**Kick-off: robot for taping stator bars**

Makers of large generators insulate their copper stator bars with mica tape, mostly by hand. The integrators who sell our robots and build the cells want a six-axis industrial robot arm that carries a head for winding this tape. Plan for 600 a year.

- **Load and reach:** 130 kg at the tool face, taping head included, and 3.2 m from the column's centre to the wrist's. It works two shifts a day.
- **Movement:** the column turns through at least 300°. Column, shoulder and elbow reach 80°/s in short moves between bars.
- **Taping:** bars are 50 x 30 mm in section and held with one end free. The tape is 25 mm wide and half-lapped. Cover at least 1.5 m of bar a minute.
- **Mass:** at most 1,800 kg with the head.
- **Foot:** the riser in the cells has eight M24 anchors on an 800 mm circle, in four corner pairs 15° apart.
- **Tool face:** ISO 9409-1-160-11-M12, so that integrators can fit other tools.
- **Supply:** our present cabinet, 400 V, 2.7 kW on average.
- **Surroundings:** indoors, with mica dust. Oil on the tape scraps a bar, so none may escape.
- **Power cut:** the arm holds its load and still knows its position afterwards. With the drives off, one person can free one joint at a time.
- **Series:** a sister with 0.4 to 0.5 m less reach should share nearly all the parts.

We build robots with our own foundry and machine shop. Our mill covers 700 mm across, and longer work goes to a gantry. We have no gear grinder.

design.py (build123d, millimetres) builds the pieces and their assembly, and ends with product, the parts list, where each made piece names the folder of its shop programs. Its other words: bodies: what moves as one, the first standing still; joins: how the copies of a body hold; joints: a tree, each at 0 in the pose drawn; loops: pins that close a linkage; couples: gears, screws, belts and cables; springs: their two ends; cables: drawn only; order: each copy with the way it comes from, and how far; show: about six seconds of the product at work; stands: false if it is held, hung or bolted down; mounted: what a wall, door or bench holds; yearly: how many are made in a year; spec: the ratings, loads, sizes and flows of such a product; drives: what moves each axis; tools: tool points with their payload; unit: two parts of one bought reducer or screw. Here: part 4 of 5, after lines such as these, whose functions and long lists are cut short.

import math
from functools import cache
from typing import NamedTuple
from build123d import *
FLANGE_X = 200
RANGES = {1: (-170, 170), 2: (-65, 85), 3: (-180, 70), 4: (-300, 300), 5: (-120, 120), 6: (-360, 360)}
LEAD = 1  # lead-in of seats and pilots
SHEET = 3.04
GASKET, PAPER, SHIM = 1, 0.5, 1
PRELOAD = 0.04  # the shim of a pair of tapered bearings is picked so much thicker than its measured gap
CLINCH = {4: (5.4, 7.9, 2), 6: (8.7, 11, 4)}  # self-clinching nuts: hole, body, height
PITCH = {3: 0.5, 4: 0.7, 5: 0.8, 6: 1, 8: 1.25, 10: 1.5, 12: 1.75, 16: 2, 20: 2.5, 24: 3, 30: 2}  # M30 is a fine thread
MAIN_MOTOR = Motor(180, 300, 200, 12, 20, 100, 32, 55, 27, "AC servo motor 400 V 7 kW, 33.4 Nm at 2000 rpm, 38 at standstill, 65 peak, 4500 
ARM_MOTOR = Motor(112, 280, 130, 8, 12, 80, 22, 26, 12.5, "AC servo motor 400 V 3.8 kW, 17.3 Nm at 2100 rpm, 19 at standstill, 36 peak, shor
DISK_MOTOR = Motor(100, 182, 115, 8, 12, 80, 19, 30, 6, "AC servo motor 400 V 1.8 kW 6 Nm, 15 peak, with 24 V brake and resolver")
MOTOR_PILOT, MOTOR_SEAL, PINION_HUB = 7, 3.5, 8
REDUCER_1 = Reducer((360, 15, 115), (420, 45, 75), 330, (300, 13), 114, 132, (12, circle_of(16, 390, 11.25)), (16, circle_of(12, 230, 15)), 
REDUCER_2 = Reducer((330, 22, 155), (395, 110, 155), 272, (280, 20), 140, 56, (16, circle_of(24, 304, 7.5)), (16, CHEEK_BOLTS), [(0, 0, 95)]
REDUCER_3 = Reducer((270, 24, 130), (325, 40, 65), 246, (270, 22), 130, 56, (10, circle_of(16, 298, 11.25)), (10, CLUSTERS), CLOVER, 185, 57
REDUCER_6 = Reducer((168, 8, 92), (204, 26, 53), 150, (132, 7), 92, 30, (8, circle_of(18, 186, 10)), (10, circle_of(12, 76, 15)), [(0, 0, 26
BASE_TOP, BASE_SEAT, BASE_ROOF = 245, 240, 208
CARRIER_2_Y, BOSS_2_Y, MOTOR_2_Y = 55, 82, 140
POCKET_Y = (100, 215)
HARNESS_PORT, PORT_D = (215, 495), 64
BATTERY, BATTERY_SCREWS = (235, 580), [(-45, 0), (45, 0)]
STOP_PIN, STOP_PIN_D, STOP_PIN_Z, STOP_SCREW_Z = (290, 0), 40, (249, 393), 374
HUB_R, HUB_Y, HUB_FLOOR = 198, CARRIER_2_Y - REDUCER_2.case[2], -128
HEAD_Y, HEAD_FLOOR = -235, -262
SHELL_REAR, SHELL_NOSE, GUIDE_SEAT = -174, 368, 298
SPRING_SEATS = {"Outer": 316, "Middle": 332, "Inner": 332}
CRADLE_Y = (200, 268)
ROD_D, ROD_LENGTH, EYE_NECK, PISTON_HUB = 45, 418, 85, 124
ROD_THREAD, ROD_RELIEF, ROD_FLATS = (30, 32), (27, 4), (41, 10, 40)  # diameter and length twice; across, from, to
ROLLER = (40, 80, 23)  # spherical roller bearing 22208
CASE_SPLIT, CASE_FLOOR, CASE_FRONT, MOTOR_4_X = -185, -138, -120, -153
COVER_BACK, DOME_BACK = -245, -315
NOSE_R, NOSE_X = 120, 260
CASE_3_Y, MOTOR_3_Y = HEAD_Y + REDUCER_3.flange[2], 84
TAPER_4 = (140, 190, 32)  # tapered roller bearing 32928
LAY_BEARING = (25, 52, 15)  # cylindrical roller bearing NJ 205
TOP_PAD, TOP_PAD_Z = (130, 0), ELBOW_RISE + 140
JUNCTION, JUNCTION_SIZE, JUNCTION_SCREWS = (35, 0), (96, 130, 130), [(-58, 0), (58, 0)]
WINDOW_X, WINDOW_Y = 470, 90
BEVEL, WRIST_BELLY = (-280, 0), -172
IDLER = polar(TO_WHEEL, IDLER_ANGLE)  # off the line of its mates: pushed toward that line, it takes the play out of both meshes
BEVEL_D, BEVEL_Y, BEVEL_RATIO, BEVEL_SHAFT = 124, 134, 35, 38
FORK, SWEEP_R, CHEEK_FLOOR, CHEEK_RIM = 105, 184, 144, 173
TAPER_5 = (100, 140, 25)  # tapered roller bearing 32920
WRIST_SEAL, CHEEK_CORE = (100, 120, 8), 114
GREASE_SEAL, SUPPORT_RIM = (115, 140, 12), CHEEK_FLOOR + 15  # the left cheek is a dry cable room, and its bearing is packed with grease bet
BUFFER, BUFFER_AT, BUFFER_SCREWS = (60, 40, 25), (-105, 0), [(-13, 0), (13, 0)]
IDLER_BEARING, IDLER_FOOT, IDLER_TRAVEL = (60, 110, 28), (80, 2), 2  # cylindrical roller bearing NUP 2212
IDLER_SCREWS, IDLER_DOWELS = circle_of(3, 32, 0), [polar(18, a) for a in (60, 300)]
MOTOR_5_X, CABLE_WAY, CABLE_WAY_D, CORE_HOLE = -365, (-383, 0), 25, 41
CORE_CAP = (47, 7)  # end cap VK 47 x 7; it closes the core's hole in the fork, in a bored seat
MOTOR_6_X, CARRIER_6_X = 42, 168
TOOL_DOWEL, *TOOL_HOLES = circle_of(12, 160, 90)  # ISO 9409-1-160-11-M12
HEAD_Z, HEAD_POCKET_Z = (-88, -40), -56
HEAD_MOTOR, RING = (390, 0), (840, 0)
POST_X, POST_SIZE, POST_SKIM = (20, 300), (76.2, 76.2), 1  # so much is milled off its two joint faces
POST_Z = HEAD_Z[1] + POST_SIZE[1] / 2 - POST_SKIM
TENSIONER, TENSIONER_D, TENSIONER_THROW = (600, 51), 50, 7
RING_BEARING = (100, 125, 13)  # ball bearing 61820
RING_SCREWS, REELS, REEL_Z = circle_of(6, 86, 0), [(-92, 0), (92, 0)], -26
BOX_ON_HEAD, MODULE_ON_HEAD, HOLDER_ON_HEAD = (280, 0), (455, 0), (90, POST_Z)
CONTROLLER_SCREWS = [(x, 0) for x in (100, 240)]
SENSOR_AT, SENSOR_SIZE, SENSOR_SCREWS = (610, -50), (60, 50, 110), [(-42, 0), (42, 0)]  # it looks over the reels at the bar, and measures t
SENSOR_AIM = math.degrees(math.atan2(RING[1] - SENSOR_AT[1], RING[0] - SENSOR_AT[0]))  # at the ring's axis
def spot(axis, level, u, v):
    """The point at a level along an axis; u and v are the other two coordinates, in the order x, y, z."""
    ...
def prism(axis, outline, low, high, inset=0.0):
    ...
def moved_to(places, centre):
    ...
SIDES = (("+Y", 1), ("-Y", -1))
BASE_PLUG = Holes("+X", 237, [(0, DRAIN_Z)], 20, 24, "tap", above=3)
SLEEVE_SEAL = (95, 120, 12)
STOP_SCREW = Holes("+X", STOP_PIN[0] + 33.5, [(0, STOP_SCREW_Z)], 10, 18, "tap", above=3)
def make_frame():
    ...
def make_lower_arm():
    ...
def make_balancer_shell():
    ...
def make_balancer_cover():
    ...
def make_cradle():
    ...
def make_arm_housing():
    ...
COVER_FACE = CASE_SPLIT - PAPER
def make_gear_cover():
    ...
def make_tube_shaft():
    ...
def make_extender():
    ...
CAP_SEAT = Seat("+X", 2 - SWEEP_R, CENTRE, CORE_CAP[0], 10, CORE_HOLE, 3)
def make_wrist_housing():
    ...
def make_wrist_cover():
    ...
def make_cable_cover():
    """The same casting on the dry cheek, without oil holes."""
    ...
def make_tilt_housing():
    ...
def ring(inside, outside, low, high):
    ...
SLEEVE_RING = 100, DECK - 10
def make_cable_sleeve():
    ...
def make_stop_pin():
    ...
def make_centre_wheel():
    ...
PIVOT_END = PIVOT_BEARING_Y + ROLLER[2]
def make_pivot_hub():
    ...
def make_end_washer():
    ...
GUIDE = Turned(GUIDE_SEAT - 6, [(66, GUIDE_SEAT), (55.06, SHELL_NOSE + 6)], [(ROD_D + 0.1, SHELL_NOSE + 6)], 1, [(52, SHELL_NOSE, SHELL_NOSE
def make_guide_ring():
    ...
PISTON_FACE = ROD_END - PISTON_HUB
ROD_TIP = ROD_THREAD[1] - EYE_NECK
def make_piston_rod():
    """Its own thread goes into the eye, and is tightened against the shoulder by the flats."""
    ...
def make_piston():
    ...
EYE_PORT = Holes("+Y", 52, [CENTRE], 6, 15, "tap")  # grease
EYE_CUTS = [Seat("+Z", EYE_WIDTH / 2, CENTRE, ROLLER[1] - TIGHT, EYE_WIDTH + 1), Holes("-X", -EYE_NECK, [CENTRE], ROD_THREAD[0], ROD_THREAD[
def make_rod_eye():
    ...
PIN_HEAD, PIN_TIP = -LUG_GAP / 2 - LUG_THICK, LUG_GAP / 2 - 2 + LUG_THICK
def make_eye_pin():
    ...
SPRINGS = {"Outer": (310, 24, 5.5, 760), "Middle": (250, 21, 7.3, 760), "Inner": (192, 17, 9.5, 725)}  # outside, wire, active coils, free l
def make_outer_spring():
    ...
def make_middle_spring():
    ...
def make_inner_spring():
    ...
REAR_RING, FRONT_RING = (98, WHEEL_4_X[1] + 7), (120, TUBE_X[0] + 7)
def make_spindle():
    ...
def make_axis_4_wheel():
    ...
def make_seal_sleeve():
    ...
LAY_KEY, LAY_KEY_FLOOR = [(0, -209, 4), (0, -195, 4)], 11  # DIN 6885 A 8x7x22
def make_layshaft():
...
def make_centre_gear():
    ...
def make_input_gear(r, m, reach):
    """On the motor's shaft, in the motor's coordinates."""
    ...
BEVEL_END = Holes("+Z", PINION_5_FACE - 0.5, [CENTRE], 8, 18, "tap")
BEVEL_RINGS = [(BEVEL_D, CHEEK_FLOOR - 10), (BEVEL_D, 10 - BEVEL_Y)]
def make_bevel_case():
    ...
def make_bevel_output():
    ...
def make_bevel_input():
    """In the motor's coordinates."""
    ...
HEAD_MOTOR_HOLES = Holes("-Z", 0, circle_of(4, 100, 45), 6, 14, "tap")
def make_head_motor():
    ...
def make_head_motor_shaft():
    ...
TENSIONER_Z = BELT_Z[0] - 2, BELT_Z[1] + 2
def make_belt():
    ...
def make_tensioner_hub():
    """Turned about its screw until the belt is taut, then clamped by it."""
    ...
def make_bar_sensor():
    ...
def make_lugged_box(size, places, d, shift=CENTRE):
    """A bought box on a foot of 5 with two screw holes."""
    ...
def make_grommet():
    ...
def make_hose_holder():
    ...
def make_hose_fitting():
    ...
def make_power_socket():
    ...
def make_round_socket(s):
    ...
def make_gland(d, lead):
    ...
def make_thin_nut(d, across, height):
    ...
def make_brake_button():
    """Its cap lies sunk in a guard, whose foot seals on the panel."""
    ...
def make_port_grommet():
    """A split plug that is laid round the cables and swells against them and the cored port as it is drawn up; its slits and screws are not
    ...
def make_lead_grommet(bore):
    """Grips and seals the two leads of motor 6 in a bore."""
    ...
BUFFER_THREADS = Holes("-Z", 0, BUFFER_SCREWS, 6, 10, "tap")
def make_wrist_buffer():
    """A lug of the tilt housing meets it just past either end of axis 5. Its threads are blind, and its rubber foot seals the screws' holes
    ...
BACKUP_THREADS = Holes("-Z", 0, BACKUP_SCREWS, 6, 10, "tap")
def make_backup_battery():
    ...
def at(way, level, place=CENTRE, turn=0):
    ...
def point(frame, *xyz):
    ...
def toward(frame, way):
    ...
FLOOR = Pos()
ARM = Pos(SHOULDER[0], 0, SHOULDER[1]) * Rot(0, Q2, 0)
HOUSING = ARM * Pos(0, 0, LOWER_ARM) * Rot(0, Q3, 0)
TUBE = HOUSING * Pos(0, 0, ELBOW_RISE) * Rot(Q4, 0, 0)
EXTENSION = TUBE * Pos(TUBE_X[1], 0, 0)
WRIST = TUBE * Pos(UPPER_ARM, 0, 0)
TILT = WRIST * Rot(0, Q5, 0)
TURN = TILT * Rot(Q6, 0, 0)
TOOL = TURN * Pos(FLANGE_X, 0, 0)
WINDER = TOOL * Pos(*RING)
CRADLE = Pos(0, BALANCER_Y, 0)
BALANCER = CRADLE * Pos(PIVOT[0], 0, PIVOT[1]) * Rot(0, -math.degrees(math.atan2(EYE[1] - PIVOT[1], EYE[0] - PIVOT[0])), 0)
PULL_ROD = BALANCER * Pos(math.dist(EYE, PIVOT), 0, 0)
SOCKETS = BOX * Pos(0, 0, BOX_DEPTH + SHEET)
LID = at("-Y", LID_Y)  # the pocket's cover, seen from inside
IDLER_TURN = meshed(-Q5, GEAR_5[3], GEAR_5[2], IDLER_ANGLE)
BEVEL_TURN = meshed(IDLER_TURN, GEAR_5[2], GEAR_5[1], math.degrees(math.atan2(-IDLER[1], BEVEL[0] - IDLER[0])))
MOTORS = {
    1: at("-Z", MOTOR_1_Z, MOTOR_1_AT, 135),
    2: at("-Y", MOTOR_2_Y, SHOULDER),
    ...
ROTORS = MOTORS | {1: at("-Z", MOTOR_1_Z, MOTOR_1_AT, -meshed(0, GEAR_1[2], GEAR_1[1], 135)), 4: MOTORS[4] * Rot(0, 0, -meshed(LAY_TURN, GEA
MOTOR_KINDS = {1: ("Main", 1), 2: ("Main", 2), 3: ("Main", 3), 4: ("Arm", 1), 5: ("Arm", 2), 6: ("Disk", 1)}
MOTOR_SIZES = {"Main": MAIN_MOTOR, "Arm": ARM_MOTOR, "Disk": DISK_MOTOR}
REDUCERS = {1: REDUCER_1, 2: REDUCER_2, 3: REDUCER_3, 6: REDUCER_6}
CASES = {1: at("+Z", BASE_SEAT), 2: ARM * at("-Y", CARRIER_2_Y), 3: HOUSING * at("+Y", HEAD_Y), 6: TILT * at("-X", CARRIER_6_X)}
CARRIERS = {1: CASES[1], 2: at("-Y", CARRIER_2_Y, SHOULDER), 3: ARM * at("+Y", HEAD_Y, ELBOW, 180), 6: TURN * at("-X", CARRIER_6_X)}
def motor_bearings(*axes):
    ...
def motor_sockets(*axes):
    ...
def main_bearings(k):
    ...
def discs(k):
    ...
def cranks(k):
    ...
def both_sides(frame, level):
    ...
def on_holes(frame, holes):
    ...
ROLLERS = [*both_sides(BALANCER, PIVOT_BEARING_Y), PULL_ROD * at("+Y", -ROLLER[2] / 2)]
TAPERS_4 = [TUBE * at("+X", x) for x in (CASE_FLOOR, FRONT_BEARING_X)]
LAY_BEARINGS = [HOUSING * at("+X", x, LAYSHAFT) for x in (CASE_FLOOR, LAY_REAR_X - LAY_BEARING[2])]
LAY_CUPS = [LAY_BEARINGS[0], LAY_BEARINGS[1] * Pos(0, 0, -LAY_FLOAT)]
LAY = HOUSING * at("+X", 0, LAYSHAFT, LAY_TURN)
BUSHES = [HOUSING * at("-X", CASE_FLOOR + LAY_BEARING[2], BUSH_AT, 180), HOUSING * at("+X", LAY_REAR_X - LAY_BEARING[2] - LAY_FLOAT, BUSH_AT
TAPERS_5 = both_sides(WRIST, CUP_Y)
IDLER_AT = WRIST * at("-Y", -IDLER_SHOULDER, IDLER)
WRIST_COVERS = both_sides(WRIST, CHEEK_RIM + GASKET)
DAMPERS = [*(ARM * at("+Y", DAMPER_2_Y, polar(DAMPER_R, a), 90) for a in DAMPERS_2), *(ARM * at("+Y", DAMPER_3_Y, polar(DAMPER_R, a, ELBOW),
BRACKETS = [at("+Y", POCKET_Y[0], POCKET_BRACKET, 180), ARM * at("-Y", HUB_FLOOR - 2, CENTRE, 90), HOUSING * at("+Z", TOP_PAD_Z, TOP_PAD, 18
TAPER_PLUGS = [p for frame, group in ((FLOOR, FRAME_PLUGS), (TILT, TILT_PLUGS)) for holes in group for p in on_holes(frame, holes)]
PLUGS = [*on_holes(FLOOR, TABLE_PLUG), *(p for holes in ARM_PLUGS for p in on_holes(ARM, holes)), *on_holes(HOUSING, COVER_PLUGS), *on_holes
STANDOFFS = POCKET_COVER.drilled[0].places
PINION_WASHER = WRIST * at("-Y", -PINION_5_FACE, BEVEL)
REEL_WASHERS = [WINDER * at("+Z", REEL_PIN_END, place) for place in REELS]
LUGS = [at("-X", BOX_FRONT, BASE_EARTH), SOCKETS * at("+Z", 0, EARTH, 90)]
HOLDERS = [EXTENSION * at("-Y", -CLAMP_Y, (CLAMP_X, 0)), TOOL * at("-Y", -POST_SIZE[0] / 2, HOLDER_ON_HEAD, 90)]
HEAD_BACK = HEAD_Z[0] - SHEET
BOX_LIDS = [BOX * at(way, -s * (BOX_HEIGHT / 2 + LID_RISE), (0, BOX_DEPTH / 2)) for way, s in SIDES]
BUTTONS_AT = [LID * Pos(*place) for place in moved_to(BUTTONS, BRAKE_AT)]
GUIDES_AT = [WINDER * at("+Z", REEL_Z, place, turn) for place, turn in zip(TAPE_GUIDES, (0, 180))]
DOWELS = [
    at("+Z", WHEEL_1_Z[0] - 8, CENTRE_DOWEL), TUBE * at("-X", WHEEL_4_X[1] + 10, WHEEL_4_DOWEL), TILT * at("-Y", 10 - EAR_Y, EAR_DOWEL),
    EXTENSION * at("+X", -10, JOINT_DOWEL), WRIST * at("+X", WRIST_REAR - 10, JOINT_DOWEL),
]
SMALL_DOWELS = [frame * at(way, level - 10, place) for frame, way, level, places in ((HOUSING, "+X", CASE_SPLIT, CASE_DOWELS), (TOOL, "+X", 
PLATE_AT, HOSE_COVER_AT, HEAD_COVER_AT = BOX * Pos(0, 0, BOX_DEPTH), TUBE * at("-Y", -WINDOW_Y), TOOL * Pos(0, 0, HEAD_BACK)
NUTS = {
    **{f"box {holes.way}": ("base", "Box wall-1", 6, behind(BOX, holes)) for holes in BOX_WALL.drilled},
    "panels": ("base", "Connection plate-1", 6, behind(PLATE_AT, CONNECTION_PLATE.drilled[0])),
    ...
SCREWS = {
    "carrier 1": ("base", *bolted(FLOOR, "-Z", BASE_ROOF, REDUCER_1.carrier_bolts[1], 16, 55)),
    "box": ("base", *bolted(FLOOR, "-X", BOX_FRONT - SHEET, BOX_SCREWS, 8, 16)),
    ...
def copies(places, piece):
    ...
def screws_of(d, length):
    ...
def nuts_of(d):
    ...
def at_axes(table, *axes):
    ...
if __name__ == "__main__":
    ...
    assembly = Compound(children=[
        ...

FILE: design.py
        *copies(LUGS, make_earth_lug()),  # Earth lug
        SOCKETS * Pos(*PANELS[1]) * make_blank_panel(),  # Blank panel-1
        SOCKETS * Pos(*PANELS[0]) * make_backup_panel(),  # Backup panel-1
        SOCKETS * at("-Z", 0, PANELS[0]) * make_backup_battery(),  # Backup battery-1
        SOCKETS * Pos(*POWER_SOCKET) * make_power_socket(),  # Power socket-1
        SOCKETS * Pos(*SIGNAL_SOCKET.place) * make_round_socket(SIGNAL_SOCKET),  # Signal socket-1
        SOCKETS * Pos(*TOOL_SIGNAL_SOCKET.place) * make_round_socket(TOOL_SIGNAL_SOCKET),  # Tool signal socket-1
        SOCKETS * Pos(*TOOL_POWER_SOCKET.place) * make_round_socket(TOOL_POWER_SOCKET),  # Tool power socket-1
        at("-Z", BASE_SEAT - 3 - LEAD) * make_lip_seal(*SLEEVE_SEAL),  # Sleeve seal-1
        FLOOR * make_frame(),  # Frame-1
        CASES[1] * make_centre_gear(),  # Reducer 1 input-1
        FLOOR * make_centre_wheel(),  # Centre wheel-1
        FLOOR * make_cable_sleeve(),  # Cable sleeve-1
        FLOOR * make_o_ring(*SLEEVE_RING),  # Sleeve O-ring-1
        Pos(*STOP_PIN) * make_stop_pin(),  # Stop pin-1
        *copies(on_holes(FLOOR, STOP_SCREW), make_set_screw(10, 16)),  # Set screw
        Pos(spot("Y", POCKET_Y[0], *HARNESS_PORT)) * make_port_grommet(),  # Port grommet-1
        LID * make_pocket_cover(),  # Pocket cover-1
        LID * Pos(0, 0, SHEET) * make_pocket_gasket(),  # Pocket gasket-1
        *copies(BUTTONS_AT, make_brake_button()),  # Brake button
        *copies([place * Pos(0, 0, SHEET) for place in BUTTONS_AT], make_thin_nut(BUTTON_D, 15, 2.5)),  # Button nut
        *copies([LID * Pos(*place) for place in STANDOFFS], ring(3, 4.2, 0, STANDOFF)),  # Standoff
        LID * Pos(*MEASURING_AT, STANDOFF) * make_measuring_board(),  # Measuring board-1
        LID * Pos(*BRAKE_AT, STANDOFF + BOARD) * Rot(0, 180, 0) * make_brake_board(),  # Brake board-1
        at("+Y", POCKET_Y[0], BATTERY) * make_lugged_box((70, 36, 38), BATTERY_SCREWS, 6),  # Battery-1
        LID * at("-Z", 0, POCKET_GLANDS[0]) * make_gland(*GLANDS[0]),  # Gland-1
        LID * at("-Z", 0, POCKET_GLANDS[1]) * make_gland(*GLANDS[1]),  # Small gland-1
        LID * at("+Z", SHEET, POCKET_GLANDS[0]) * make_thin_nut(GLANDS[0][0], 24, 4),  # Gland nut-1
        LID * at("+Z", SHEET, POCKET_GLANDS[1]) * make_thin_nut(GLANDS[1][0], 16, 4),  # Small gland nut-1
        *copies(BRACKETS, make_harness_bracket()),  # Harness bracket
        *copies([place * BRACKET.leg(0).location for place in BRACKETS], make_grommet()),  # Grommet
        ARM * make_lower_arm(),  # Lower arm-1
        *copies(DAMPERS, make_damper()),  # Damper
        CRADLE * make_cradle(),  # Cradle-1
        BALANCER * make_balancer_shell(),  # Balancer shell-1
        BALANCER * Pos(SHELL_REAR, 0, 0) * make_balancer_cover(),  # Balancer cover-1
        BALANCER * at("+X", 0) * make_guide_ring(),  # Guide ring-1
        BALANCER * at("+X", SHELL_NOSE) * make_circlip(GUIDE.grooves[0][0], 2),  # Circlip-1
        BALANCER * at("-X", SPRING_SEATS["Outer"]) * make_outer_spring(),  # Outer spring-1
        BALANCER * at("-X", SPRING_SEATS["Middle"]) * make_middle_spring(),  # Middle spring-1
        BALANCER * at("-X", SPRING_SEATS["Inner"]) * make_inner_spring(),  # Inner spring-1
        PULL_ROD * Pos(PISTON_FACE, 0, 0) * make_piston(),  # Piston-1
        PULL_ROD * make_piston_rod(),  # Piston rod-1
        PULL_ROD * at("-Y", 0) * make_rod_eye(),  # Rod eye-1
        *copies(on_holes(PULL_ROD * at("-Y", 0), EYE_PORT), make_set_screw(6, 10)),  # Grease plug
        PULL_ROD * at("+Y", 0) * make_eye_pin(),  # Eye pin-1
        PULL_ROD * at("-Y", PIN_HEAD + 7) * make_end_cap(35, 7),  # Pin cap-1
        *copies(both_sides(PULL_ROD, 13), make_lip_seal(*ROLLER[:2], 8)),  # Eye seal
        *copies(both_sides(BALANCER, 0), make_pivot_hub()),  # Pivot hub
        *copies([*both_sides(BALANCER, PIVOT_END), PULL_ROD * at("+Y", PIN_TIP + 1)], make_end_washer()),  # End washer
        *copies(both_sides(BALANCER, CRADLE_Y[0] + 2), make_lip_seal(56, 72, 8)),  # Pivot seal
        *copies(both_sides(BALANCER, CRADLE_Y[1] - 10), make_end_cap(ROLLER[1], 10)),  # Pivot cap
        *copies(ROLLERS, make_spherical_inner(*ROLLER)),  # Roller bearing inner
        *copies(ROLLERS, make_spherical_outer(*ROLLER)),  # Roller bearing outer
        HOUSING * make_arm_housing(),  # Arm housing-1
        HOUSING * at("+X", COVER_FACE) * make_gear_gasket(),  # Gear gasket-1
        HOUSING * make_gear_cover(),  # Gear cover-1
        HOUSING * at("+Z", TOP_PAD_Z, JUNCTION) * make_lugged_box(JUNCTION_SIZE, JUNCTION_SCREWS, 6),  # Junction box-1
        TUBE * at("+X", NOSE_X - 15) * make_lip_seal(180, 210, 15),  # Nose seal-1
        TUBE * at("-X", DOME_BACK + 12) * make_lip_seal(100, 120, 12),  # Dome seal-1
        *copies(TAPERS_4, make_inner_ring(*TAPER_4)),  # Spindle bearing inner
        *copies(TAPERS_4, make_outer_ring(*TAPER_4)),  # Spindle bearing outer
        *copies(LAY_BEARINGS, make_inner_ring(*LAY_BEARING)),  # Layshaft bearing inner
        *copies(LAY_CUPS, make_outer_ring(*LAY_BEARING)),  # Layshaft bearing outer
        *copies(BUSHES, make_layshaft_bush()),  # Layshaft bush
        LAY * make_layshaft(),  # Layshaft-1
        LAY * prism("X", LAY_KEY, LAY_KEY_FLOOR, LAY_KEY_FLOOR + 7),  # Key-1
        LAY * make_lay_wheel(),  # Lay wheel-1
        TUBE * at("+X", 0) * make_spindle(),  # Spindle-1
        TUBE * at("+X", 0) * make_axis_4_wheel(),  # Axis 4 wheel-1
        TUBE * at("+X", 0) * make_seal_sleeve(),  # Seal sleeve-1
        TUBE * at("+X", 0) * make_o_ring(*REAR_RING),  # Rear O-ring-1
        TUBE * at("+X", 0) * make_o_ring(*FRONT_RING),  # Front O-ring-1
        TUBE * at("-X", CASE_FLOOR) * ring(140.2, 156, -PRELOAD, SHIM),  # Spindle shim-1
        TUBE * make_tube_shaft(),  # Tube shaft-1
        TUBE * at("+Y", WINDOW_Y) * make_tube_cover(),  # Tube cover-1
        HOSE_COVER_AT * make_hose_cover(),  # Hose cover-1
        TUBE * at("-Y", -WINDOW_Y - SHEET, (WINDOW_X, 0)) * make_hose_fitting(),  # Hose fitting-1
        EXTENSION * make_extender(),  # Extender-1
        *copies(HOLDERS, make_hose_holder()),  # Hose holder
        WRIST * make_wrist_housing(),  # Wrist housing-1
        WRIST * at("+X", CAP_SEAT.level - CAP_SEAT.depth) * make_end_cap(*CORE_CAP),  # Core cap-1
        *copies(both_sides(WRIST, CHEEK_RIM), make_wrist_gasket()),  # Wrist gasket
        WRIST_COVERS[0] * make_cable_cover(),  # Cable cover-1
        WRIST_COVERS[1] * make_wrist_cover(),  # Wrist cover-1
        WRIST * at("+Y", CHEEK_FLOOR, CABLE_WAY) * make_lead_grommet(CABLE_WAY_D),  # Cheek grommet-1
        TILT * at("+Y", EAR_BOLT_Y) * make_lead_grommet(SUPPORT_BORE),  # Shaft grommet-1
        WRIST * at("+Y", -FORK, BUFFER_AT) * make_wrist_buffer(),  # Wrist buffer-1
        WRIST * at("-Y", 0, BEVEL) * make_bevel_case(),  # Bevel case-1
        *copies([WRIST * at("-Y", -level, BEVEL) for _, level in BEVEL_RINGS], make_o_ring(BEVEL_D, 0)),  # Bevel O-ring
        WRIST * at("-Y", 0, BEVEL, BEVEL_TURN) * make_bevel_output(),  # Bevel output-1
        ROTORS[5] * make_bevel_input(),  # Bevel input-1
        WRIST * at("-Y", 0, BEVEL, BEVEL_TURN) * make_axis_5_pinion(),  # Axis 5 pinion-1
        WRIST * at("-Y", 0, IDLER) * make_idler_pin(),  # Idler pin-1
        *copies([WRIST * at("-Y", 15 - IDLER_PIN.start, place) for place in moved_to(IDLER_DOWELS, IDLER)], make_dowel(10, 30)),  # Idler dowel
        WRIST * at("-Y", 0, IDLER, IDLER_TURN) * make_idler(),  # Idler-1
        IDLER_AT * make_inner_ring(*IDLER_BEARING),  # Idler bearing inner-1
        IDLER_AT * make_outer_ring(*IDLER_BEARING),  # Idler bearing outer-1
        IDLER_AT * Pos(0, 0, IDLER_BEARING[2]) * make_circlip(IDLER_PIN.grooves[0][0], 2),  # Idler circlip-1
        *copies(TAPERS_5, make_inner_ring(*TAPER_5)),  # Wrist bearing inner
        *copies(TAPERS_5, make_outer_ring(*TAPER_5)),  # Wrist bearing outer
        *copies([side * at("-Z", WRIST_SEAL[2]) for side in both_sides(WRIST, FORK)], make_lip_seal(*WRIST_SEAL)),  # Wrist seal
        WRIST * at("+Y", SUPPORT_RIM - LEAD - GREASE_SEAL[2]) * make_lip_seal(*GREASE_SEAL),  # Grease seal-1
        TILT * make_tilt_housing(),  # Tilt housing-1
        TILT * at("-Y", 0) * make_axis_5_wheel(),  # Axis 5 wheel-1
        TILT * at("+Y", 0) * make_support_shaft(),  # Support shaft-1
        TILT * at("+Y", CHEEK_FLOOR) * ring(100.2, 112, -PRELOAD, SHIM),  # Wrist shim-1
        TILT * at("-Y", 10 - GEAR_5_Y[1]) * make_end_cap(100, 10),  # Wheel cap-1
        TURN * at("+X", 0) * make_turning_disk(),  # Turning disk-1
        TURN * at("+X", FLANGE_X - 17) * make_end_cap(35, 7),  # Bore cap-1
        TOOL * at("+X", -12, TOOL_DOWEL) * make_dowel(12, 24),  # Tool dowel-1
        TOOL * at("+X", 0) * make_head_adapter(),  # Head adapter-1
        TOOL * make_head_post(),  # Head post-1
        TOOL * make_head_body(),  # Head body-1
        HEAD_COVER_AT * make_head_cover(),  # Head cover-1
        TOOL * at("+Z", HEAD_Z[1], HEAD_MOTOR) * make_head_motor(),  # Head motor-1
        TOOL * at("+Z", HEAD_Z[1], HEAD_MOTOR) * make_head_motor_shaft(),  # Head motor shaft-1
        TOOL * Pos(*HEAD_MOTOR) * make_drive_pulley(),  # Drive pulley-1
        TOOL * make_belt(),  # Belt-1
        TOOL * Pos(*TENSIONER) * make_tensioner_hub(),  # Tensioner hub-1
        TOOL * Pos(*TENSIONER) * ring(34.1, TENSIONER_D, *TENSIONER_Z),  # Tensioner roller-1
        WINDER * Pos(0, 0, RING_BEARING_Z) * make_inner_ring(*RING_BEARING),  # Ring bearing inner-1
        WINDER * Pos(0, 0, RING_BEARING_Z) * make_outer_ring(*RING_BEARING),  # Ring bearing outer-1
        WINDER * make_winding_ring(),  # Winding ring-1
        WINDER * Pos(0, 0, HEAD_Z[1]) * make_ring_clamp(),  # Ring clamp-1
        WINDER * Pos(0, 0, HEAD_Z[1]) * make_circlip(WINDING_RING.grooves[0][0], 3),  # Ring circlip-1
        *copies(GUIDES_AT, make_tape_guide()),  # Tape guide
        *copies([place * Pos(0, 0, z) for z in (SHEET, -4) for place in GUIDES_AT], make_thin_nut(GUIDE_D, 13, 4)),  # Guide nut
        WINDER * Pos(0, 0, REEL_Z) * make_reel_plate(),  # Reel plate-1
        *copies([WINDER * Pos(*place) for place in REELS], make_reel_pin()),  # Reel pin
        *copies([WINDER * Pos(*place, REEL_FACE) for place in REELS], ring(25, 110, 0, REEL_WIDTH)),  # Tape reel
        *copies(REEL_WASHERS, ring(25, 40, -FELT, 0)),  # Brake felt
        *copies(REEL_WASHERS, ring(8.4, 40, 0, 3)),  # Reel washer
        TOOL * at("-Z", HEAD_BACK, BOX_ON_HEAD) * make_lugged_box((180, 110, 85), [(-140, 0), (30, 0)], 6),  # Terminal box-1
        TOOL * at("-Z", HEAD_BACK, MODULE_ON_HEAD) * make_lugged_box((84, 80, 110), [(0, -52), (0, 52)], 6),  # Signal module-1
        TOOL * at("+Z", POST_Z + POST_SIZE[1] / 2) * make_lugged_box((190, 70, 95), CONTROLLER_SCREWS, 8, (170, 0)),  # Sensor controller-1
        TOOL * at("+Z", HEAD_Z[1], SENSOR_AT, SENSOR_AIM) * make_bar_sensor(),  # Bar sensor-1
        *copies(DOWELS, make_dowel(10, 20)),  # Dowel
        *copies(SMALL_DOWELS, make_dowel(8, 20)),  # Small dowel
        PINION_WASHER * ring(8.4, 46, 0, 3),  # Pinion washer-1
        *copies(PLUGS, make_oil_plug()),  # Oil plug
        *copies(TAPER_PLUGS, make_set_screw(12, 12)),  # Taper plug
        *copies(on_holes(FLOOR, BASE_PLUG), make_set_screw(20, 20)),  # Drain plug
        ROTORS[1] * make_motor_pinion(MAIN_MOTOR, PINION_1_TEETH),  # Motor 1 pinion-1
        ROTORS[4] * make_motor_pinion(ARM_MOTOR, PINION_4_TEETH),  # Motor 4 pinion-1
        ROTORS[2] * make_input_gear(REDUCER_2, MAIN_MOTOR, MOTOR_2_Y - HUB_Y),  # Reducer 2 input-1
        ROTORS[3] * make_input_gear(REDUCER_3, MAIN_MOTOR, MOTOR_3_Y - HEAD_Y - REDUCER_3.length + 24),  # Reducer 3 input-1
        ROTORS[6] * make_input_gear(REDUCER_6, DISK_MOTOR, CARRIER_6_X - MOTOR_6_X - REDUCER_6.length + 20),  # Reducer 6 input-1
        *copies(at_axes(MOTORS, 1, 2, 3), make_motor_housing(MAIN_MOTOR)),  # Main motor housing
        *copies(at_axes(MOTORS, 1, 2, 3), make_motor_cap(MAIN_MOTOR)),  # Main motor cap
        *copies(at_axes(MOTORS, 1, 2, 3), make_stator(MAIN_MOTOR)),  # Main motor stator
        *copies(at_axes(MOTORS, 1, 2, 3), make_brake(MAIN_MOTOR)),  # Main motor brake
        *copies(at_axes(MOTORS, 1, 2, 3), make_resolver(MAIN_MOTOR)),  # Main motor resolver
        *copies(at_axes(MOTORS, 1, 2, 3), make_o_ring(MAIN_MOTOR.pilot, MOTOR_SEAL)),  # Main motor O-ring
        *copies(at_axes(ROTORS, 1, 2, 3), make_rotor(MAIN_MOTOR)),  # Main motor rotor
        *copies(motor_sockets(1, 2, 3), make_motor_socket(MAIN_MOTOR)),  # Main motor socket
        *copies(motor_bearings(1, 2, 3), make_motor_bearing(MAIN_MOTOR)),  # Main motor bearing
        *copies(at_axes(MOTORS, 4, 5), make_motor_housing(ARM_MOTOR)),  # Arm motor housing
        *copies(at_axes(MOTORS, 4, 5), make_motor_cap(ARM_MOTOR)),  # Arm motor cap
        *copies(at_axes(MOTORS, 4, 5), make_stator(ARM_MOTOR)),  # Arm motor stator
        *copies(at_axes(MOTORS, 4, 5), make_brake(ARM_MOTOR)),  # Arm motor brake
        *copies(at_axes(MOTORS, 4, 5), make_resolver(ARM_MOTOR)),  # Arm motor resolver
        *copies(at_axes(MOTORS, 4, 5), make_o_ring(ARM_MOTOR.pilot, MOTOR_SEAL)),  # Arm motor O-ring
        *copies(at_axes(ROTORS, 4, 5), make_rotor(ARM_MOTOR)),  # Arm motor rotor
        *copies(motor_sockets(4, 5), make_motor_socket(ARM_MOTOR)),  # Arm motor socket
        *copies(motor_bearings(4, 5), make_motor_bearing(ARM_MOTOR)),  # Arm motor bearing
        *copies(at_axes(MOTORS, 6), make_motor_housing(DISK_MOTOR)),  # Disk motor housing
        *copies(at_axes(MOTORS, 6), make_motor_cap(DISK_MOTOR)),  # Disk motor cap
        *copies(at_axes(MOTORS, 6), make_stator(DISK_MOTOR)),  # Disk motor stator
        *copies(at_axes(MOTORS, 6), make_brake(DISK_MOTOR)),  # Disk motor brake
        *copies(at_axes(MOTORS, 6), make_resolver(DISK_MOTOR)),  # Disk motor resolver
        *copies(at_axes(MOTORS, 6), make_o_ring(DISK_MOTOR.pilot, MOTOR_SEAL)),  # Disk motor O-ring
        *copies(at_axes(ROTORS, 6), make_rotor(DISK_MOTOR)),  # Disk motor rotor
        *copies(motor_sockets(6), make_motor_socket(DISK_MOTOR)),  # Disk motor socket
        *copies(motor_bearings(6), make_motor_bearing(DISK_MOTOR)),  # Disk motor bearing
        CASES[1] * make_reducer_case(REDUCER_1),  # Reducer 1 case-1
        CASES[1] * make_o_ring(*seal_of(REDUCER_1)),  # Reducer 1 O-ring-1
        CASES[1] * make_output_seal(REDUCER_1),  # Reducer 1 seal-1
        CARRIERS[1] * make_reducer_carrier(REDUCER_1),  # Reducer 1 carrier-1
        CARRIERS[1] * make_face_ring(REDUCER_1),  # Reducer 1 face O-ring-1
        *copies(main_bearings(1), make_main_bearing(REDUCER_1)),  # Reducer 1 main bearing
        *copies(discs(1), make_cycloid_disc(REDUCER_1)),  # Reducer 1 disc
        *copies(cranks(1), make_crank(REDUCER_1)),  # Reducer 1 crank
        CASES[2] * make_reducer_case(REDUCER_2),  # Reducer 2 case-1
        CASES[2] * make_o_ring(*seal_of(REDUCER_2)),  # Reducer 2 O-ring-1
        CASES[2] * make_output_seal(REDUCER_2),  # Reducer 2 seal-1
        CARRIERS[2] * make_reducer_carrier(REDUCER_2),  # Reducer 2 carrier-1
        CARRIERS[2] * make_face_ring(REDUCER_2),  # Reducer 2 face O-ring-1
        *copies(main_bearings(2), make_main_bearing(REDUCER_2)),  # Reducer 2 main bearing
        *copies(discs(2), make_cycloid_disc(REDUCER_2)),  # Reducer 2 disc
        *copies(cranks(2), make_crank(REDUCER_2)),  # Reducer 2 crank
        CASES[3] * make_reducer_case(REDUCER_3),  # Reducer 3 case-1
        CASES[3] * make_o_ring(*seal_of(REDUCER_3)),  # Reducer 3 O-ring-1
        CASES[3] * make_output_seal(REDUCER_3),  # Reducer 3 seal-1
        CARRIERS[3] * make_reducer_carrier(REDUCER_3),  # Reducer 3 carrier-1
        CARRIERS[3] * make_face_ring(REDUCER_3),  # Reducer 3 face O-ring-1
        *copies(main_bearings(3), make_main_bearing(REDUCER_3)),  # Reducer 3 main bearing
        *copies(discs(3), make_cycloid_disc(REDUCER_3)),  # Reducer 3 disc
        *copies(cranks(3), make_crank(REDUCER_3)),  # Reducer 3 crank
        CASES[6] * make_reducer_case(REDUCER_6),  # Reducer 6 case-1
        CASES[6] * make_o_ring(*seal_of(REDUCER_6)),  # Reducer 6 O-ring-1
        CASES[6] * make_output_seal(REDUCER_6),  # Reducer 6 seal-1
        CARRIERS[6] * make_reducer_carrier(REDUCER_6),  # Reducer 6 carrier-1
        CARRIERS[6] * make_face_ring(REDUCER_6),  # Reducer 6 face O-ring-1
        *copies(main_bearings(6), make_main_bearing(REDUCER_6)),  # Reducer 6 main bearing
        *copies(discs(6), make_cycloid_disc(REDUCER_6)),  # Reducer 6 disc
        *copies(cranks(6), make_crank(REDUCER_6)),  # Reducer 6 crank
        *nuts_of(4),  # Clinch nut M4
        *nuts_of(6),  # Clinch nut M6
        *screws_of(3, 6),  # Screw M3x6
        *screws_of(4, 10),  # Screw M4x10
        *screws_of(6, 10),  # Screw M6x10
        *screws_of(6, 12),  # Screw M6x12
        *screws_of(6, 16),  # Screw M6x16
        *screws_of(6, 20),  # Screw M6x20
        *screws_of(8, 16),  # Screw M8x16
        *screws_of(8, 20),  # Screw M8x20
        *screws_of(8, 25),  # Screw M8x25
        *screws_of(8, 30),  # Screw M8x30
        *screws_of(8, 40),  # Screw M8x40
        *screws_of(10, 25),  # Screw M10x25
        *screws_of(10, 35),  # Screw M10x35
        *screws_of(10, 40),  # Screw M10x40
        *screws_of(10, 45),  # Screw M10x45
        *screws_of(10, 65),  # Screw M10x65
        *screws_of(12, 35),  # Screw M12x35
        *screws_of(12, 40),  # Screw M12x40
        *screws_of(12, 50),  # Screw M12x50
        *screws_of(16, 30),  # Screw M16x30
        *screws_of(16, 45),  # Screw M16x45
        *screws_of(16, 55),  # Screw M16x55
        *screws_of(16, 75),  # Screw M16x75
        *screws_of(20, 60),  # Screw M20x60
    ])


# ================================================================ product
def numbered(name, *numbers):
    return [f"{name}-{k}" for k in numbers]


def screws(*joints):
    """The names of the screws of these joints."""
    counts, names = {}, []
    for joint, (_, (d, length), places) in SCREWS.items():
        first = counts.get((d, length), 0)
        counts[d, length] = first + len(places)
        if joint in joints:
            names += numbered(f"Screw M{d}x{length}", *range(first + 1, counts[d, length] + 1))
    return names


def nuts(row):
    *_, d, places = NUTS[row]
    first = sum(len(earlier) for *_, size, earlier in list(NUTS.values())[: list(NUTS).index(row)] if size == d)
    return numbered(f"Clinch nut M{d}", *range(first + 1, first + len(places) + 1))


def motor(k):
    kind, n = MOTOR_KINDS[k]
    return [*(f"{kind} motor {part}-{n}" for part in ("housing", "cap", "stator", "brake", "resolver", "O-ring")), *(f"{kind} motor {part}-{2 * n - i}" for part in ("bearing", "socket") for i in (1, 0))]


def rotor(k):
    return "{} motor rotor-{}".format(*MOTOR_KINDS[k])


def case(k):
    return [f"Reducer {k} case-1", f"Reducer {k} O-ring-1", f"Reducer {k} seal-1"]


def carrier(k):
    return [f"Reducer {k} carrier-1", f"Reducer {k} face O-ring-1", *numbered(f"Reducer {k} main bearing", 1, 2), *numbered(f"Reducer {k} disc", 1, 2), *numbered(f"Reducer {k} crank", 1, 2, 3)]


def reducer(k):
    return [*case(k), *carrier(k)]


def bearing(name, k):
    return [f"{name} bearing inner-{k}", f"{name} bearing outer-{k}"]


def made(material, finish, *names):
    return {name: {"folder": name.lower().replace(" ", "_"), "material": material, "finish": finish} for name in names}


def bought(what, material, finish, grams, **more):
    return {"bought": what, "material": material, "finish": finish, "grams": round(grams), **more}


def put(names, frame=None, way=None, travel=80):
    step = {"put": [names] if isinstance(names, str) else names}
    return step | {"from": toward(frame, way), "travel": travel} if way else step


def fasten(joint):
    _, (_, length), places = SCREWS[joint]
    return put(screws(joint), places[0], "+Z", length + 5)


def fasten_round(joint):
    """The screws of a flange on the upper arm come in from the side."""
    _, (_, length), places = SCREWS[joint]
    middle = sum((place.position for place in places), Vector()) / len(places)
    return [{"put": [name], "path": [[(length + 5) * v for v in toward(place, "+Z")], list(2 * (place.position - middle))]} for name, place in zip(screws(joint), places)]


def group(name, steps, frame, way, travel):
    return [{"group": name, "steps": steps}, put("@" + name, frame, way, travel)]


def fit_sheet(sheet, frame, way):
    """Its nuts are pressed in first."""
    rows = [put(nuts(row), places[0], "+Z", 6) for row, (_, host, _, places) in NUTS.items() if host == sheet]
    return group(sheet.removesuffix("-1").lower(), [put(sheet), *rows], frame, way, 80)


def with_ring(piece, o_ring, frame, way, travel):
    """An O-ring is stretched over a pilot into its groove."""
    return [put(piece), put(o_ring, frame, way, travel)]

def fit_motor(k, pinion):
    return [put([*motor(k), rotor(k), pinion], MOTORS[k], "-Z", 400), fasten(f"motor {k}")]


def fit_geared_motor(k, gear):
    """The gearbox's input gear is shrunk on the motor's shaft at the bench, and slides into mesh with it."""
    return [*group(f"motor {k}", [put([*motor(k), rotor(k)]), put(gear, MOTORS[k], "+Z", 60)], MOTORS[k], "-Z", 400), fasten(f"motor {k}")]


def fit_lid(k):
    return {"group": f"box lid {k}", "steps": [put(f"Box lid-{k}"), put(f"Box seal-{k}", BOX_LIDS[k - 1], "+Z", 45)]}


def fit_bracket(k, travel):
    place = BRACKETS[k - 1]
    return [*group(f"bracket {k}", [put(f"Harness bracket-{k}"), put(f"Grommet-{k}", place, "-X", 20)], place, "+Z", travel), fasten(f"bracket {k}")]


def hinge(name, on, moves, frame, way, **more):
    return {"name": name, "type": "hinge", "on": on, "moves": moves, "at": point(frame, 0, 0, 0), "axis": toward(frame, way), **more}


def axis(k, on, moves, frame, way, pose):
    return hinge(f"axis {k}", on, moves, frame, way, range=[end - pose for end in RANGES[k]])


ORANGE = "#f26a0a paint"
IRON, STEEL, TOUGH_STEEL, RUBBER = "ductile iron", "steel C45", "alloy steel 42CrMo4", "rubber NBR"
MOTOR_PARTS = {"housing": ("aluminium", ORANGE, 0.2), "cap": ("aluminium", ORANGE, 0.03), "stator": ("copper", "copper", 0.33), "rotor": ("steel", "steel", 0.26), "brake": ("steel", "blackened steel", 0.15), "resolver": ("steel", "brass", 0.01), "bearing": ("steel", "steel", 0.01)}
REDUCER_PARTS = {"case": 0.29, "carrier": 0.37, "main bearing": 0.03, "disc": 0.115, "crank": 0.008}
BEARINGS = {
    "Roller": ("spherical roller bearing 22208 C3 40x80x23", 530),
    "Spindle": ("tapered roller bearing 32928 140x190x32", 2550),
    "Layshaft": ("cylindrical roller bearing NJ 205 C3 25x52x15", 140),
    "Idler": ("cylindrical roller bearing NUP 2212 60x110x28", 1150),
    "Wrist": ("tapered roller bearing 32920 100x140x25", 1150),
    "Ring": ("sealed ball bearing 61820-2RS C3 100x125x13", 310),
}
SEALS = {"Sleeve": "95x120x12", "Eye": "40x80x8", "Pivot": "56x72x8", "Nose": "180x210x15", "Dome": "100x120x12", "Wrist": "100x120x8", "Grease": "115x140x12"}

PIECES = {
    **made(IRON, ORANGE, "Base", "Frame", "Lower arm", "Cradle", "Balancer shell", "Balancer cover", "Rod eye", "Arm housing", "Tube shaft", "Extender", "Wrist housing", "Tilt housing"),
    **made(IRON, "blackened steel", "Piston"),
    **made("aluminium A356", ORANGE, "Gear cover", "Wrist cover", "Cable cover"),
    **made("case-hardening steel 16MnCr5", "steel", "Centre wheel", "Layshaft", "Lay wheel", "Axis 4 wheel", "Axis 5 pinion", "Idler", "Axis 5 wheel"),
    **made(TOUGH_STEEL, "steel", "Turning disk", "Eye pin", "Idler pin"),
    **made(STEEL, "steel", "Spindle", "Cable sleeve", "Seal sleeve", "Support shaft", "Pivot hub", "End washer", "Layshaft bush"),
    **made(TOUGH_STEEL, ORANGE, "Stop pin"),
    **made("hardened shaft steel", "chrome", "Piston rod"),
    **made("phosphor bronze", "bronze", "Guide ring"),
    **made("spring steel", "blackened steel", "Outer spring", "Middle spring", "Inner spring"),
    **made("stainless steel 304", "steel", "Tape guide"),
    **made("mild steel S235", "zinc steel", "Box wall", "Box lid", "Connection plate", "Blank panel", "Backup panel", "Harness bracket", "Reel plate", "Ring clamp"),
    **made("mild steel S235", ORANGE, "Pocket cover", "Tube cover", "Hose cover"),
    **made("mild steel S235", "#d8bc58 paint", "Head cover"),
    **made("aluminium 6061-T6", "#d8bc58 paint", "Head body"),
    **made("aluminium 6061-T6", "aluminium", "Head adapter", "Head post", "Winding ring", "Drive pulley", "Reel pin"),
    **made(RUBBER, "black rubber", "Pocket gasket", "Wrist gasket"),
    **made("card", "grey plastic", "Gear gasket"),  # oil-proof gasket paper, which does not creep
    **made(RUBBER, "#d9d67a plastic", "Damper"),
    **made("FR4", "green plastic", "Measuring board", "Brake board"),
    **{f"{kind} motor {part}": bought(m.name, material, finish, 1000 * m.kg * share) for kind, m in MOTOR_SIZES.items() for part, (material, finish, share) in MOTOR_PARTS.items()},
    **{f"{kind} motor O-ring": bought(m.name, RUBBER, "black rubber", 2) for kind, m in MOTOR_SIZES.items()},
    **{f"{kind} motor socket": bought(m.name, "aluminium", ORANGE, socket_of(m)[0] ** 3 / 450) for kind, m in MOTOR_SIZES.items()},
    "Motor 1 pinion": bought(MAIN_MOTOR.name, "steel", "steel", 750),
    "Motor 4 pinion": bought(ARM_MOTOR.name, "steel", "steel", 190),
    **{f"Reducer {k} {part}": bought(f"{r.name} {r.ratio}:1", "steel", "steel", 1000 * r.kg * share) for k, r in REDUCERS.items() for part, share in REDUCER_PARTS.items()},
    **{f"Reducer {k} input": bought(f"{r.name} {r.ratio}:1", "steel", "steel", grams) for (k, r), grams in zip(REDUCERS.items(), (5200, 1290, 1140, 115))},
    **{f"Reducer {k} {part}": bought(f"{r.name} {r.ratio}:1", RUBBER, "black rubber", 5) for k, r in REDUCERS.items() for part in ("O-ring", "face O-ring")},
    **{f"Reducer {k} seal": bought(f"{r.name} {r.ratio}:1", RUBBER, "black rubber", grams) for (k, r), grams in zip(REDUCERS.items(), (220, 160, 130, 30))},
    **{f"{name} O-ring": bought(f"O-ring {d - 5}x3", RUBBER, "black rubber", 3) for name, (d, _) in (("Sleeve", SLEEVE_RING), ("Rear", REAR_RING), ("Front", FRONT_RING))},
    "Bevel O-ring": bought(f"right-angle hypoid gearbox {BEVEL_RATIO}:1", RUBBER, "black rubber", 3),
    **{f"Bevel {part}": bought(f"right-angle hypoid gearbox {BEVEL_RATIO}:1", "steel", "steel", grams) for part, grams in (("case", 7000), ("output", 2400), ("input", 200))},
    **{f"{name} bearing {part}": bought(what, "steel", "steel", grams * share) for name, (what, grams) in BEARINGS.items() for part, share in (("inner", 0.4), ("outer", 0.6))},
    **{f"{name} seal": bought(f"radial shaft seal DIN 3760 {size}", RUBBER, "black rubber", 60) for name, size in SEALS.items()},
    **{f"Screw M{d}x{length}": {"bought": f"ISO4762 M{d}x{length}"} for _, (d, length), _ in SCREWS.values()},
    **{f"Clinch nut M{d}": {"bought": f"CLINCH M{d}"} for d in CLINCH},
    "Set screw": {"bought": "ISO4026 M10x16"},
    "Standoff": {"bought": f"STANDOFF M3x{STANDOFF}"},
    "Grease plug": {"bought": "ISO4026 M6x10"},
    "Guide nut": {"bought": "ISO4035 M8"},
    "Dowel": {"bought": "ISO2338 10x20"},
    "Small dowel": {"bought": "ISO2338 8x20"},
    "Idler dowel": {"bought": "ISO2338 10x30"},
    "Tool dowel": {"bought": "ISO2338 12x24"},
    "Key": bought("parallel key DIN 6885 A 8x7x22", "steel", "steel", 9),
    "Circlip": bought("circlip DIN 471 55x2", "spring steel", "blackened steel", 11, flexible=True),
    "Idler circlip": bought("circlip DIN 471 60x2", "spring steel", "blackened steel", 13, flexible=True),
    "Ring circlip": bought("circlip DIN 471 100x3", "spring steel", "blackened steel", 50, flexible=True),
    "Spindle shim": bought(f"ground shim ring 140x156x{SHIM + PRELOAD}, from a set in steps of 0.02", "steel", "steel", 30),
    "Wrist shim": bought(f"ground shim ring 100x112x{SHIM + PRELOAD}, from a set in steps of 0.02", "steel", "steel", 16),
    "Pinion washer": bought("washer 8.4x46x3", "steel", "zinc steel", 38),
    "Reel washer": bought("washer 8.4x40x3", "steel", "zinc steel", 28),
    "Brake felt": bought("felt washer 25x40x3", "felt", "grey plastic", 1),
    "Earth lug": bought("angled ring terminal M6, 6 mm2, with toothed washer", "copper", "zinc steel", 4),
    "Oil plug": bought("oil plug M12 with sealing washer", "steel", "zinc steel", 12, threads=male(12, 12)),
    "Taper plug": bought("taper plug M12 with thread sealant", "steel", "zinc steel", 9, threads=male(12, 12)),
    "Drain plug": bought("taper plug M20 with thread sealant", "steel", "zinc steel", 45, threads=male(20, 20)),
    "Pivot cap": bought("end cap VK 80x10", RUBBER, "#0c6e66 plastic", 40),
    "Bore cap": bought("end cap VK 35x7", RUBBER, "black rubber", 9),
    "Pin cap": bought("end cap VK 35x7", RUBBER, "black rubber", 9),
    "Core cap": bought("end cap VK 47x7", RUBBER, "black rubber", 14),
    "Wheel cap": bought("end cap VK 100x10", RUBBER, "black rubber", 60),
    "Port grommet": bought("split expanding cable seal, IP67, for a cored hole of 63 to 66 and cables of 14, 12, 10, 8 and 6", RUBBER, "black rubber", 130),
    **{f"{name} grommet": bought(f"slit sealing grommet for a bore of {bore} and cables of 8 and 6", RUBBER, "black rubber", grams) for name, bore, grams in (("Cheek", CABLE_WAY_D, 9), ("Shaft", SUPPORT_BORE, 19))},
    "Wrist buffer": bought("rubber block buffer 60 x 40 x 25, 90 Shore A, with a moulded-in steel plate and two blind threads M6", RUBBER, "#d9d67a plastic", 95, threads=tapped(BUFFER_THREADS)),
    "Box seal": bought("self-adhesive EPDM sponge strip 12 x 6", "foam", "black rubber", 20),
    "Power socket": bought("bulkhead connector Han 24 B, 500 V 40 A, keyed", "aluminium", "grey paint", 350),
    "Signal socket": bought("round flange connector, shell 20, 60 V, 8 poles, keyed", "aluminium", "yellow plastic", 60),
    "Tool signal socket": bought("bayonet flange connector, shell 14, 60 V, 19 poles, keyed", "aluminium", "zinc steel", 30),
    "Tool power socket": bought("servo power flange connector M23, 630 V 28 A, 6 poles, keyed", "zinc", "zinc steel", 70),
    "Brake button": bought("push button 12 mm, IP67, with guard and solder pins, silver contacts 5 A at 28 V DC", "PA6", "black plastic", 6, threads=fine(True, BUTTON_D, 0.75, 10)),
    "Button nut": bought("panel nut M12x0.75", "brass", "zinc steel", 2, threads=fine(False, BUTTON_D, 0.75, 2.5)),
    "Battery": bought("lithium battery pack 3.6 V 17 Ah with fuse, protection and lead", "ABS", "black plastic", 140),
    "Backup battery": bought("backup battery 24 V 2 Ah, NiMH, with charger, fuse and changeover relay", "ABS", "black plastic", 900, threads=tapped(BACKUP_THREADS)),
    "Gland": bought("cable gland M20", "brass", "zinc steel", 40, threads=fine(True, 20, 1.5, -10)),
    "Small gland": bought("cable gland M12", "brass", "zinc steel", 20, threads=fine(True, 12, 1.5, -10)),
    "Gland nut": bought("lock nut M20x1.5", "brass", "zinc steel", 8, threads=fine(False, 20, 1.5, 4)),
    "Small gland nut": bought("lock nut M12x1.5", "brass", "zinc steel", 4, threads=fine(False, 12, 1.5, 4)),
    "Junction box": bought("junction box with keyed plugs, 500 V 40 A", "aluminium", "black paint", 900),
    "Grommet": bought("oval cable grommet 76 x 56 for 3 mm sheet", RUBBER, "black rubber", 8),
    "Hose holder": bought("conduit holder NW 48", "PA6", "black plastic", 150),
    "Hose fitting": bought("conduit flange NW 48", "PA6", "black plastic", 80),
    "Head motor": bought("servo gear motor 400 V 750 W 12 Nm with resolver", "aluminium", "black paint", 6000, threads=tapped(HEAD_MOTOR_HOLES)),
    "Head motor shaft": bought("servo gear motor 400 V 750 W 12 Nm with resolver", "steel", "steel", 1500),
    "Belt": bought("toothed belt HTD 1280-8M-20, glass cord", "rubber CR", "black rubber", 140),
    **{f"Tensioner {part}": bought("eccentric belt tension roller 50 x 24 on sealed ball bearings", "steel", "steel", grams) for part, grams in (("hub", 150), ("roller", 170))},
    "Tape reel": bought("reel of mica tape 110 x 25", "card", "#b8501c plastic", 300),
    "Terminal box": bought("terminal box 180 x 110 x 85", "ABS", "#e8e4d8 plastic", 700),
    "Signal module": bought("fieldbus input module 24 V 2 W", "aluminium", "dark grey paint", 900),
    "Sensor controller": bought("controller of the profile sensor 24 V 5 W", "aluminium", "#5a4a30 paint", 1200),
    "Bar sensor": bought("laser profile sensor head 24 V 2 W, range 150 to 350", "aluminium", "dark grey paint", 450),
}
PIECES["Bevel output"]["threads"] = tapped(BEVEL_END)
PIECES["Rod eye"]["threads"] = tapped(*EYE_CUTS[1:])
PIECES["Piston rod"]["threads"] = [{"male": True, "d": ROD_THREAD[0], "pitch": PITCH[ROD_THREAD[0]], "from": [ROD_TIP, 0, 0], "to": [ROD_RELIEF[1] - EYE_NECK, 0, 0]}]
PIECES["Reducer 1 input"]["threads"] = tapped(CENTRE_GEAR_HOLES)
for number, unit in REDUCERS.items():
    PIECES[f"Reducer {number} carrier"]["threads"] = tapped(carrier_holes(unit))
    PIECES[f"Reducer {number} case"] |= {"threads": tapped(case_holes(unit)), "finish": "steel" if number == 1 else ORANGE}
PIECES["Reducer 3 carrier"]["finish"] = ORANGE

BRAKE_BUTTONS, BUTTON_NUTS = (numbered(name, *range(1, len(BUTTONS) + 1)) for name in ("Brake button", "Button nut"))
BODIES = {
    "base": [
        *("Base-1", "Sleeve seal-1", "Drain plug-1", "Box wall-1", "Connection plate-1", "Power socket-1", "Signal socket-1", "Tool signal socket-1", "Tool power socket-1"),
        *("Blank panel-1", "Backup panel-1", "Backup battery-1"),
        *carrier(1), *(n for name in ("Box lid", "Box seal", "Earth lug") for n in numbered(name, 1, 2)),
    ],
    "frame": [
        *("Frame-1", "Cable sleeve-1", "Sleeve O-ring-1", "Stop pin-1", "Set screw-1", "Port grommet-1", "Cradle-1", "Pocket cover-1", "Measuring board-1", "Brake board-1", "Battery-1", "Harness bracket-1", "Grommet-1", "Harness bracket-4", "Grommet-4"),
        *case(1), *carrier(2), *motor(1), *motor(2), *numbered("Standoff", *range(1, len(STANDOFFS) + 1)), *numbered("Oil plug", 1, 13), *numbered("Taper plug", 1, 2), *BRAKE_BUTTONS, *BUTTON_NUTS,
        *("Pocket gasket-1", "Gland-1", "Gland nut-1", "Small gland-1", "Small gland nut-1"), *(n for name in ("Pivot seal", "Pivot cap", "Roller bearing outer") for n in numbered(name, 1, 2)),
    ],
    "centre gear": ["Reducer 1 input-1", "Centre wheel-1", "Dowel-1"],
    "rotor 1": [rotor(1), "Motor 1 pinion-1"],
    "rotor 2": [rotor(2), "Reducer 2 input-1"],
    "lower arm": ["Lower arm-1", *case(2), *carrier(3), *numbered("Damper", 1, 2, 3, 4), *numbered("Oil plug", 2, 3, 4, 5, 6), "Harness bracket-2", "Grommet-2", "Eye pin-1", "Pin cap-1", "End washer-3", "Roller bearing inner-3"],
    "balancer": ["Balancer shell-1", "Balancer cover-1", "Guide ring-1", "Circlip-1", "Outer spring-1", "Middle spring-1", "Inner spring-1", *(n for name in ("Pivot hub", "End washer", "Roller bearing inner") for n in numbered(name, 1, 2))],
    "pull rod": ["Piston-1", "Piston rod-1", "Rod eye-1", "Grease plug-1", "Eye seal-1", "Eye seal-2", "Roller bearing outer-3"],
    "arm housing": [
        *("Arm housing-1", "Gear gasket-1", "Gear cover-1", "Nose seal-1", "Dome seal-1", "Junction box-1", "Harness bracket-3", "Grommet-3", "Small dowel-1", "Small dowel-2"),
        *case(3), *motor(3), *motor(4), *numbered("Oil plug", 7, 8, 9, 10), *numbered("Spindle bearing outer", 1, 2), *numbered("Layshaft bush", 1, 2), *numbered("Layshaft bearing outer", 1, 2),
    ],
    "rotor 3": [rotor(3), "Reducer 3 input-1"],
    "rotor 4": [rotor(4), "Motor 4 pinion-1"],
    "layshaft": ["Layshaft-1", "Key-1", "Lay wheel-1", *numbered("Layshaft bearing inner", 1, 2)],
    "upper arm": [
        *("Spindle-1", "Axis 4 wheel-1", "Dowel-2", "Seal sleeve-1", "Rear O-ring-1", "Front O-ring-1", "Spindle shim-1", "Tube shaft-1", "Tube cover-1", "Hose cover-1", "Hose fitting-1", "Extender-1", "Hose holder-1"),
        *("Wrist housing-1", "Core cap-1", "Bevel case-1", "Idler pin-1", "Idler bearing inner-1", "Idler circlip-1", "Dowel-4", "Dowel-5"), *motor(5), *numbered("Oil plug", 11, 12),
        *("Wrist cover-1", "Cable cover-1", "Grease seal-1", "Cheek grommet-1", "Wrist buffer-1"),
        *(n for name in ("Spindle bearing inner", "Idler dowel", "Wrist gasket", "Bevel O-ring", "Wrist bearing outer", "Wrist seal") for n in numbered(name, 1, 2)),
    ],
    "rotor 5": [rotor(5), "Bevel input-1"],
    "bevel shaft": ["Bevel output-1", "Axis 5 pinion-1", "Pinion washer-1"],
    "idler": ["Idler-1", "Idler bearing outer-1"],
    "tilt housing": ["Tilt housing-1", "Axis 5 wheel-1", "Dowel-3", "Wheel cap-1", "Support shaft-1", "Shaft grommet-1", "Wrist shim-1", *numbered("Taper plug", 3, 4), *numbered("Wrist bearing inner", 1, 2), *case(6), *motor(6)],
    "rotor 6": [rotor(6), "Reducer 6 input-1"],
    "tool": [
        *("Turning disk-1", "Bore cap-1", "Tool dowel-1", "Head adapter-1", "Head post-1", "Head body-1", "Head cover-1", "Head motor-1", "Belt-1"),
        *("Ring bearing outer-1", "Terminal box-1", "Signal module-1", "Sensor controller-1", "Bar sensor-1", "Hose holder-2", "Ring clamp-1", "Tensioner hub-1"),
        *carrier(6), *numbered("Small dowel", 3, 4, 5, 6),
    ],
    "head rotor": ["Head motor shaft-1", "Drive pulley-1"],
    "tensioner": ["Tensioner roller-1"],
    "winder": ["Winding ring-1", "Ring bearing inner-1", "Ring circlip-1", "Reel plate-1", *numbered("Guide nut", 1, 2, 3, 4), *(n for name in ("Reel pin", "Tape guide", "Brake felt", "Reel washer") for n in numbered(name, 1, 2))],
    **{f"reel {k}": [f"Tape reel-{k}"] for k in (1, 2)},
}
for row, (body, *_) in NUTS.items():
    BODIES[body] += nuts(row)
for joint, (body, *_) in SCREWS.items():
    BODIES[body] += screws(joint)

PRESSED = [
    ("Sleeve seal-1", "Base-1"), ("Dowel-1", "Reducer 1 input-1"), ("Dowel-2", "Spindle-1"), ("Dowel-3", "Tilt housing-1"), ("Tool dowel-1", "Turning disk-1"),
    ("Dowel-4", "Extender-1"), ("Pin cap-1", "Eye pin-1"), *((name, "Wrist housing-1") for name in ("Dowel-5", "Idler dowel-1", "Idler dowel-2")),
    *((f"Small dowel-{k}", "Arm housing-1" if k < 3 else "Head post-1") for k in range(1, len(SMALL_DOWELS) + 1)),
    *((f"Standoff-{k + 1}", "Pocket cover-1") for k in range(len(STANDOFFS))),
    *((f"Reducer {k} input-1", rotor(k)) for k in (2, 3, 6)), ("Bevel input-1", rotor(5)),  # keyed, and shrunk on warm, so that no force goes through the motor
    *((nut, sheet) for row, (_, sheet, *_) in NUTS.items() for nut in nuts(row)),
    ("Port grommet-1", "Frame-1"), ("Core cap-1", "Wrist housing-1"), ("Idler bearing outer-1", "Idler-1"),
    *((f"{name}-{k}", "Cradle-1") for name in ("Pivot seal", "Pivot cap", "Roller bearing outer") for k in (1, 2)),
    *((f"Roller bearing inner-{k}", f"Pivot hub-{k}") for k in (1, 2)),
    ("Guide ring-1", "Balancer shell-1"), *((name, "Rod eye-1") for name in ("Roller bearing outer-3", "Eye seal-1", "Eye seal-2")),
    *((name, "Arm housing-1") for name in ("Spindle bearing outer-1", "Spindle bearing outer-2", "Layshaft bush-1", "Nose seal-1")),
    ("Axis 5 pinion-1", "Bevel output-1"), ("Grease seal-1", "Wrist housing-1"), ("Cheek grommet-1", "Wrist housing-1"), ("Shaft grommet-1", "Support shaft-1"),
    *((f"Layshaft bearing outer-{k}", f"Layshaft bush-{k}") for k in (1, 2)),
    ("Layshaft bush-2", "Gear cover-1"), ("Dome seal-1", "Gear cover-1"), ("Lay wheel-1", "Layshaft-1"),
    *((f"{name}-{k}", host) for k in (1, 2) for name, host in (("Layshaft bearing inner", "Layshaft-1"), ("Spindle bearing inner", "Spindle-1"), ("Wrist bearing outer", "Wrist housing-1"), ("Wrist seal", "Wrist housing-1"))),
    ("Wrist bearing inner-1", "Support shaft-1"), ("Wrist bearing inner-2", "Axis 5 wheel-1"), ("Wheel cap-1", "Axis 5 wheel-1"), ("Bore cap-1", "Turning disk-1"),
    ("Ring bearing outer-1", "Head body-1"), ("Ring bearing inner-1", "Winding ring-1"), ("Drive pulley-1", "Head motor shaft-1"),
]

TURRET = [
    put("Frame-1"),
    *group("reducer 1", [put([*reducer(1), "Reducer 1 input-1"]), put("Dowel-1", FLOOR, "+Z"), put("Centre wheel-1", FLOOR, "+Z"), fasten("centre wheel")], FLOOR, "-Z", 120),
    fasten("case 1"),
    put("Stop pin-1", FLOOR, "-Z"),
    put("Set screw-1", FLOOR, "+X", 20),
    *group("foot", [put("Base-1"), put("Sleeve seal-1", FLOOR, "+Z"), put("Drain plug-1", FLOOR, "+X", 20)], FLOOR, "-Z", 80),
    fasten("carrier 1"),
]
BALANCER_STEPS = [
    put("Balancer shell-1"),
    put("Guide ring-1", BALANCER, "-X", 580),
    put("Circlip-1", BALANCER, "+X"),
    *group("pull rod", [
        put("Rod eye-1"),
        put(bearing("Roller", 3), FLOOR, "-Y"),
        *(put(f"Eye seal-{k + 1}", FLOOR, way) for k, (way, _) in enumerate(SIDES)),
        put("Grease plug-1", BALANCER, "+Z", 20),
        put("Piston rod-1", BALANCER, "-X", 40),  # 500 N m, with thread locker
    ], BALANCER, "+X", 420),
    *(put(f"{name} spring-1", BALANCER, "-X", 540) for name in SPRINGS),
    put("Piston-1", BALANCER, "-X", 420),  # a press holds it against the springs, and a bar through the eye holds the rod against the screw's torque
    fasten("piston"),
    put("Balancer cover-1", BALANCER, "-X"),
    fasten("balancer cover"),
]
UPPER_ARM_STEPS = [
    put("Arm housing-1"),
    put(reducer(3), HOUSING, "-Y", 300),
    fasten("case 3"),
    put("Spindle bearing outer-2", HOUSING, "+X", 120),  # these bearings come apart: each ring is pressed on its own seat
    put("Layshaft bush-1", HOUSING, "-X", 120),
    put(["Spindle bearing outer-1", "Layshaft bearing outer-1", *numbered("Small dowel", 1, 2)], HOUSING, "-X", 120),
    put("Nose seal-1", HOUSING, "+X"),
    *group("tube", [
        put("Tube shaft-1"),
        *group("spindle", with_ring("Spindle-1", "Front O-ring-1", HOUSING, "+X", 12), HOUSING, "-X", 80),
        fasten("spindle"),
        put("Spindle bearing inner-2", HOUSING, "-X", 370),
        put("Dowel-2", HOUSING, "-X"),
    ], HOUSING, "+X", 450),
    put("Spindle bearing inner-1", HOUSING, "-X", 120),
    put("Spindle shim-1", HOUSING, "-X"),
    put("Axis 4 wheel-1", HOUSING, "-X"),
    *group("seal sleeve", with_ring("Seal sleeve-1", "Rear O-ring-1", HOUSING, "+X", 12), HOUSING, "-X", 80),
    fasten("wheel 4"),
    *group("layshaft", [put("Layshaft-1"), put("Key-1", LAY, "+X"), put("Lay wheel-1", HOUSING, "-X"), put("Layshaft bearing inner-1", HOUSING, "+X"), put("Layshaft bearing inner-2", HOUSING, "-X")], HOUSING, "-X", 220),
    put("Gear gasket-1", HOUSING, "-X", 160),
    *group("gear cover", [put("Gear cover-1"), put("Layshaft bush-2", HOUSING, "+X"), put("Layshaft bearing outer-2", HOUSING, "+X")], HOUSING, "-X", 160),
    fasten("gear cover"),
    put("Dome seal-1", HOUSING, "-X"),
    put(numbered("Oil plug", 7, 8), HOUSING, "-X"),
    *fit_motor(4, "Motor 4 pinion-1"),
    put(numbered("Oil plug", 9, 10), HOUSING, "+Y"),
    *fit_geared_motor(3, "Reducer 3 input-1"),
]
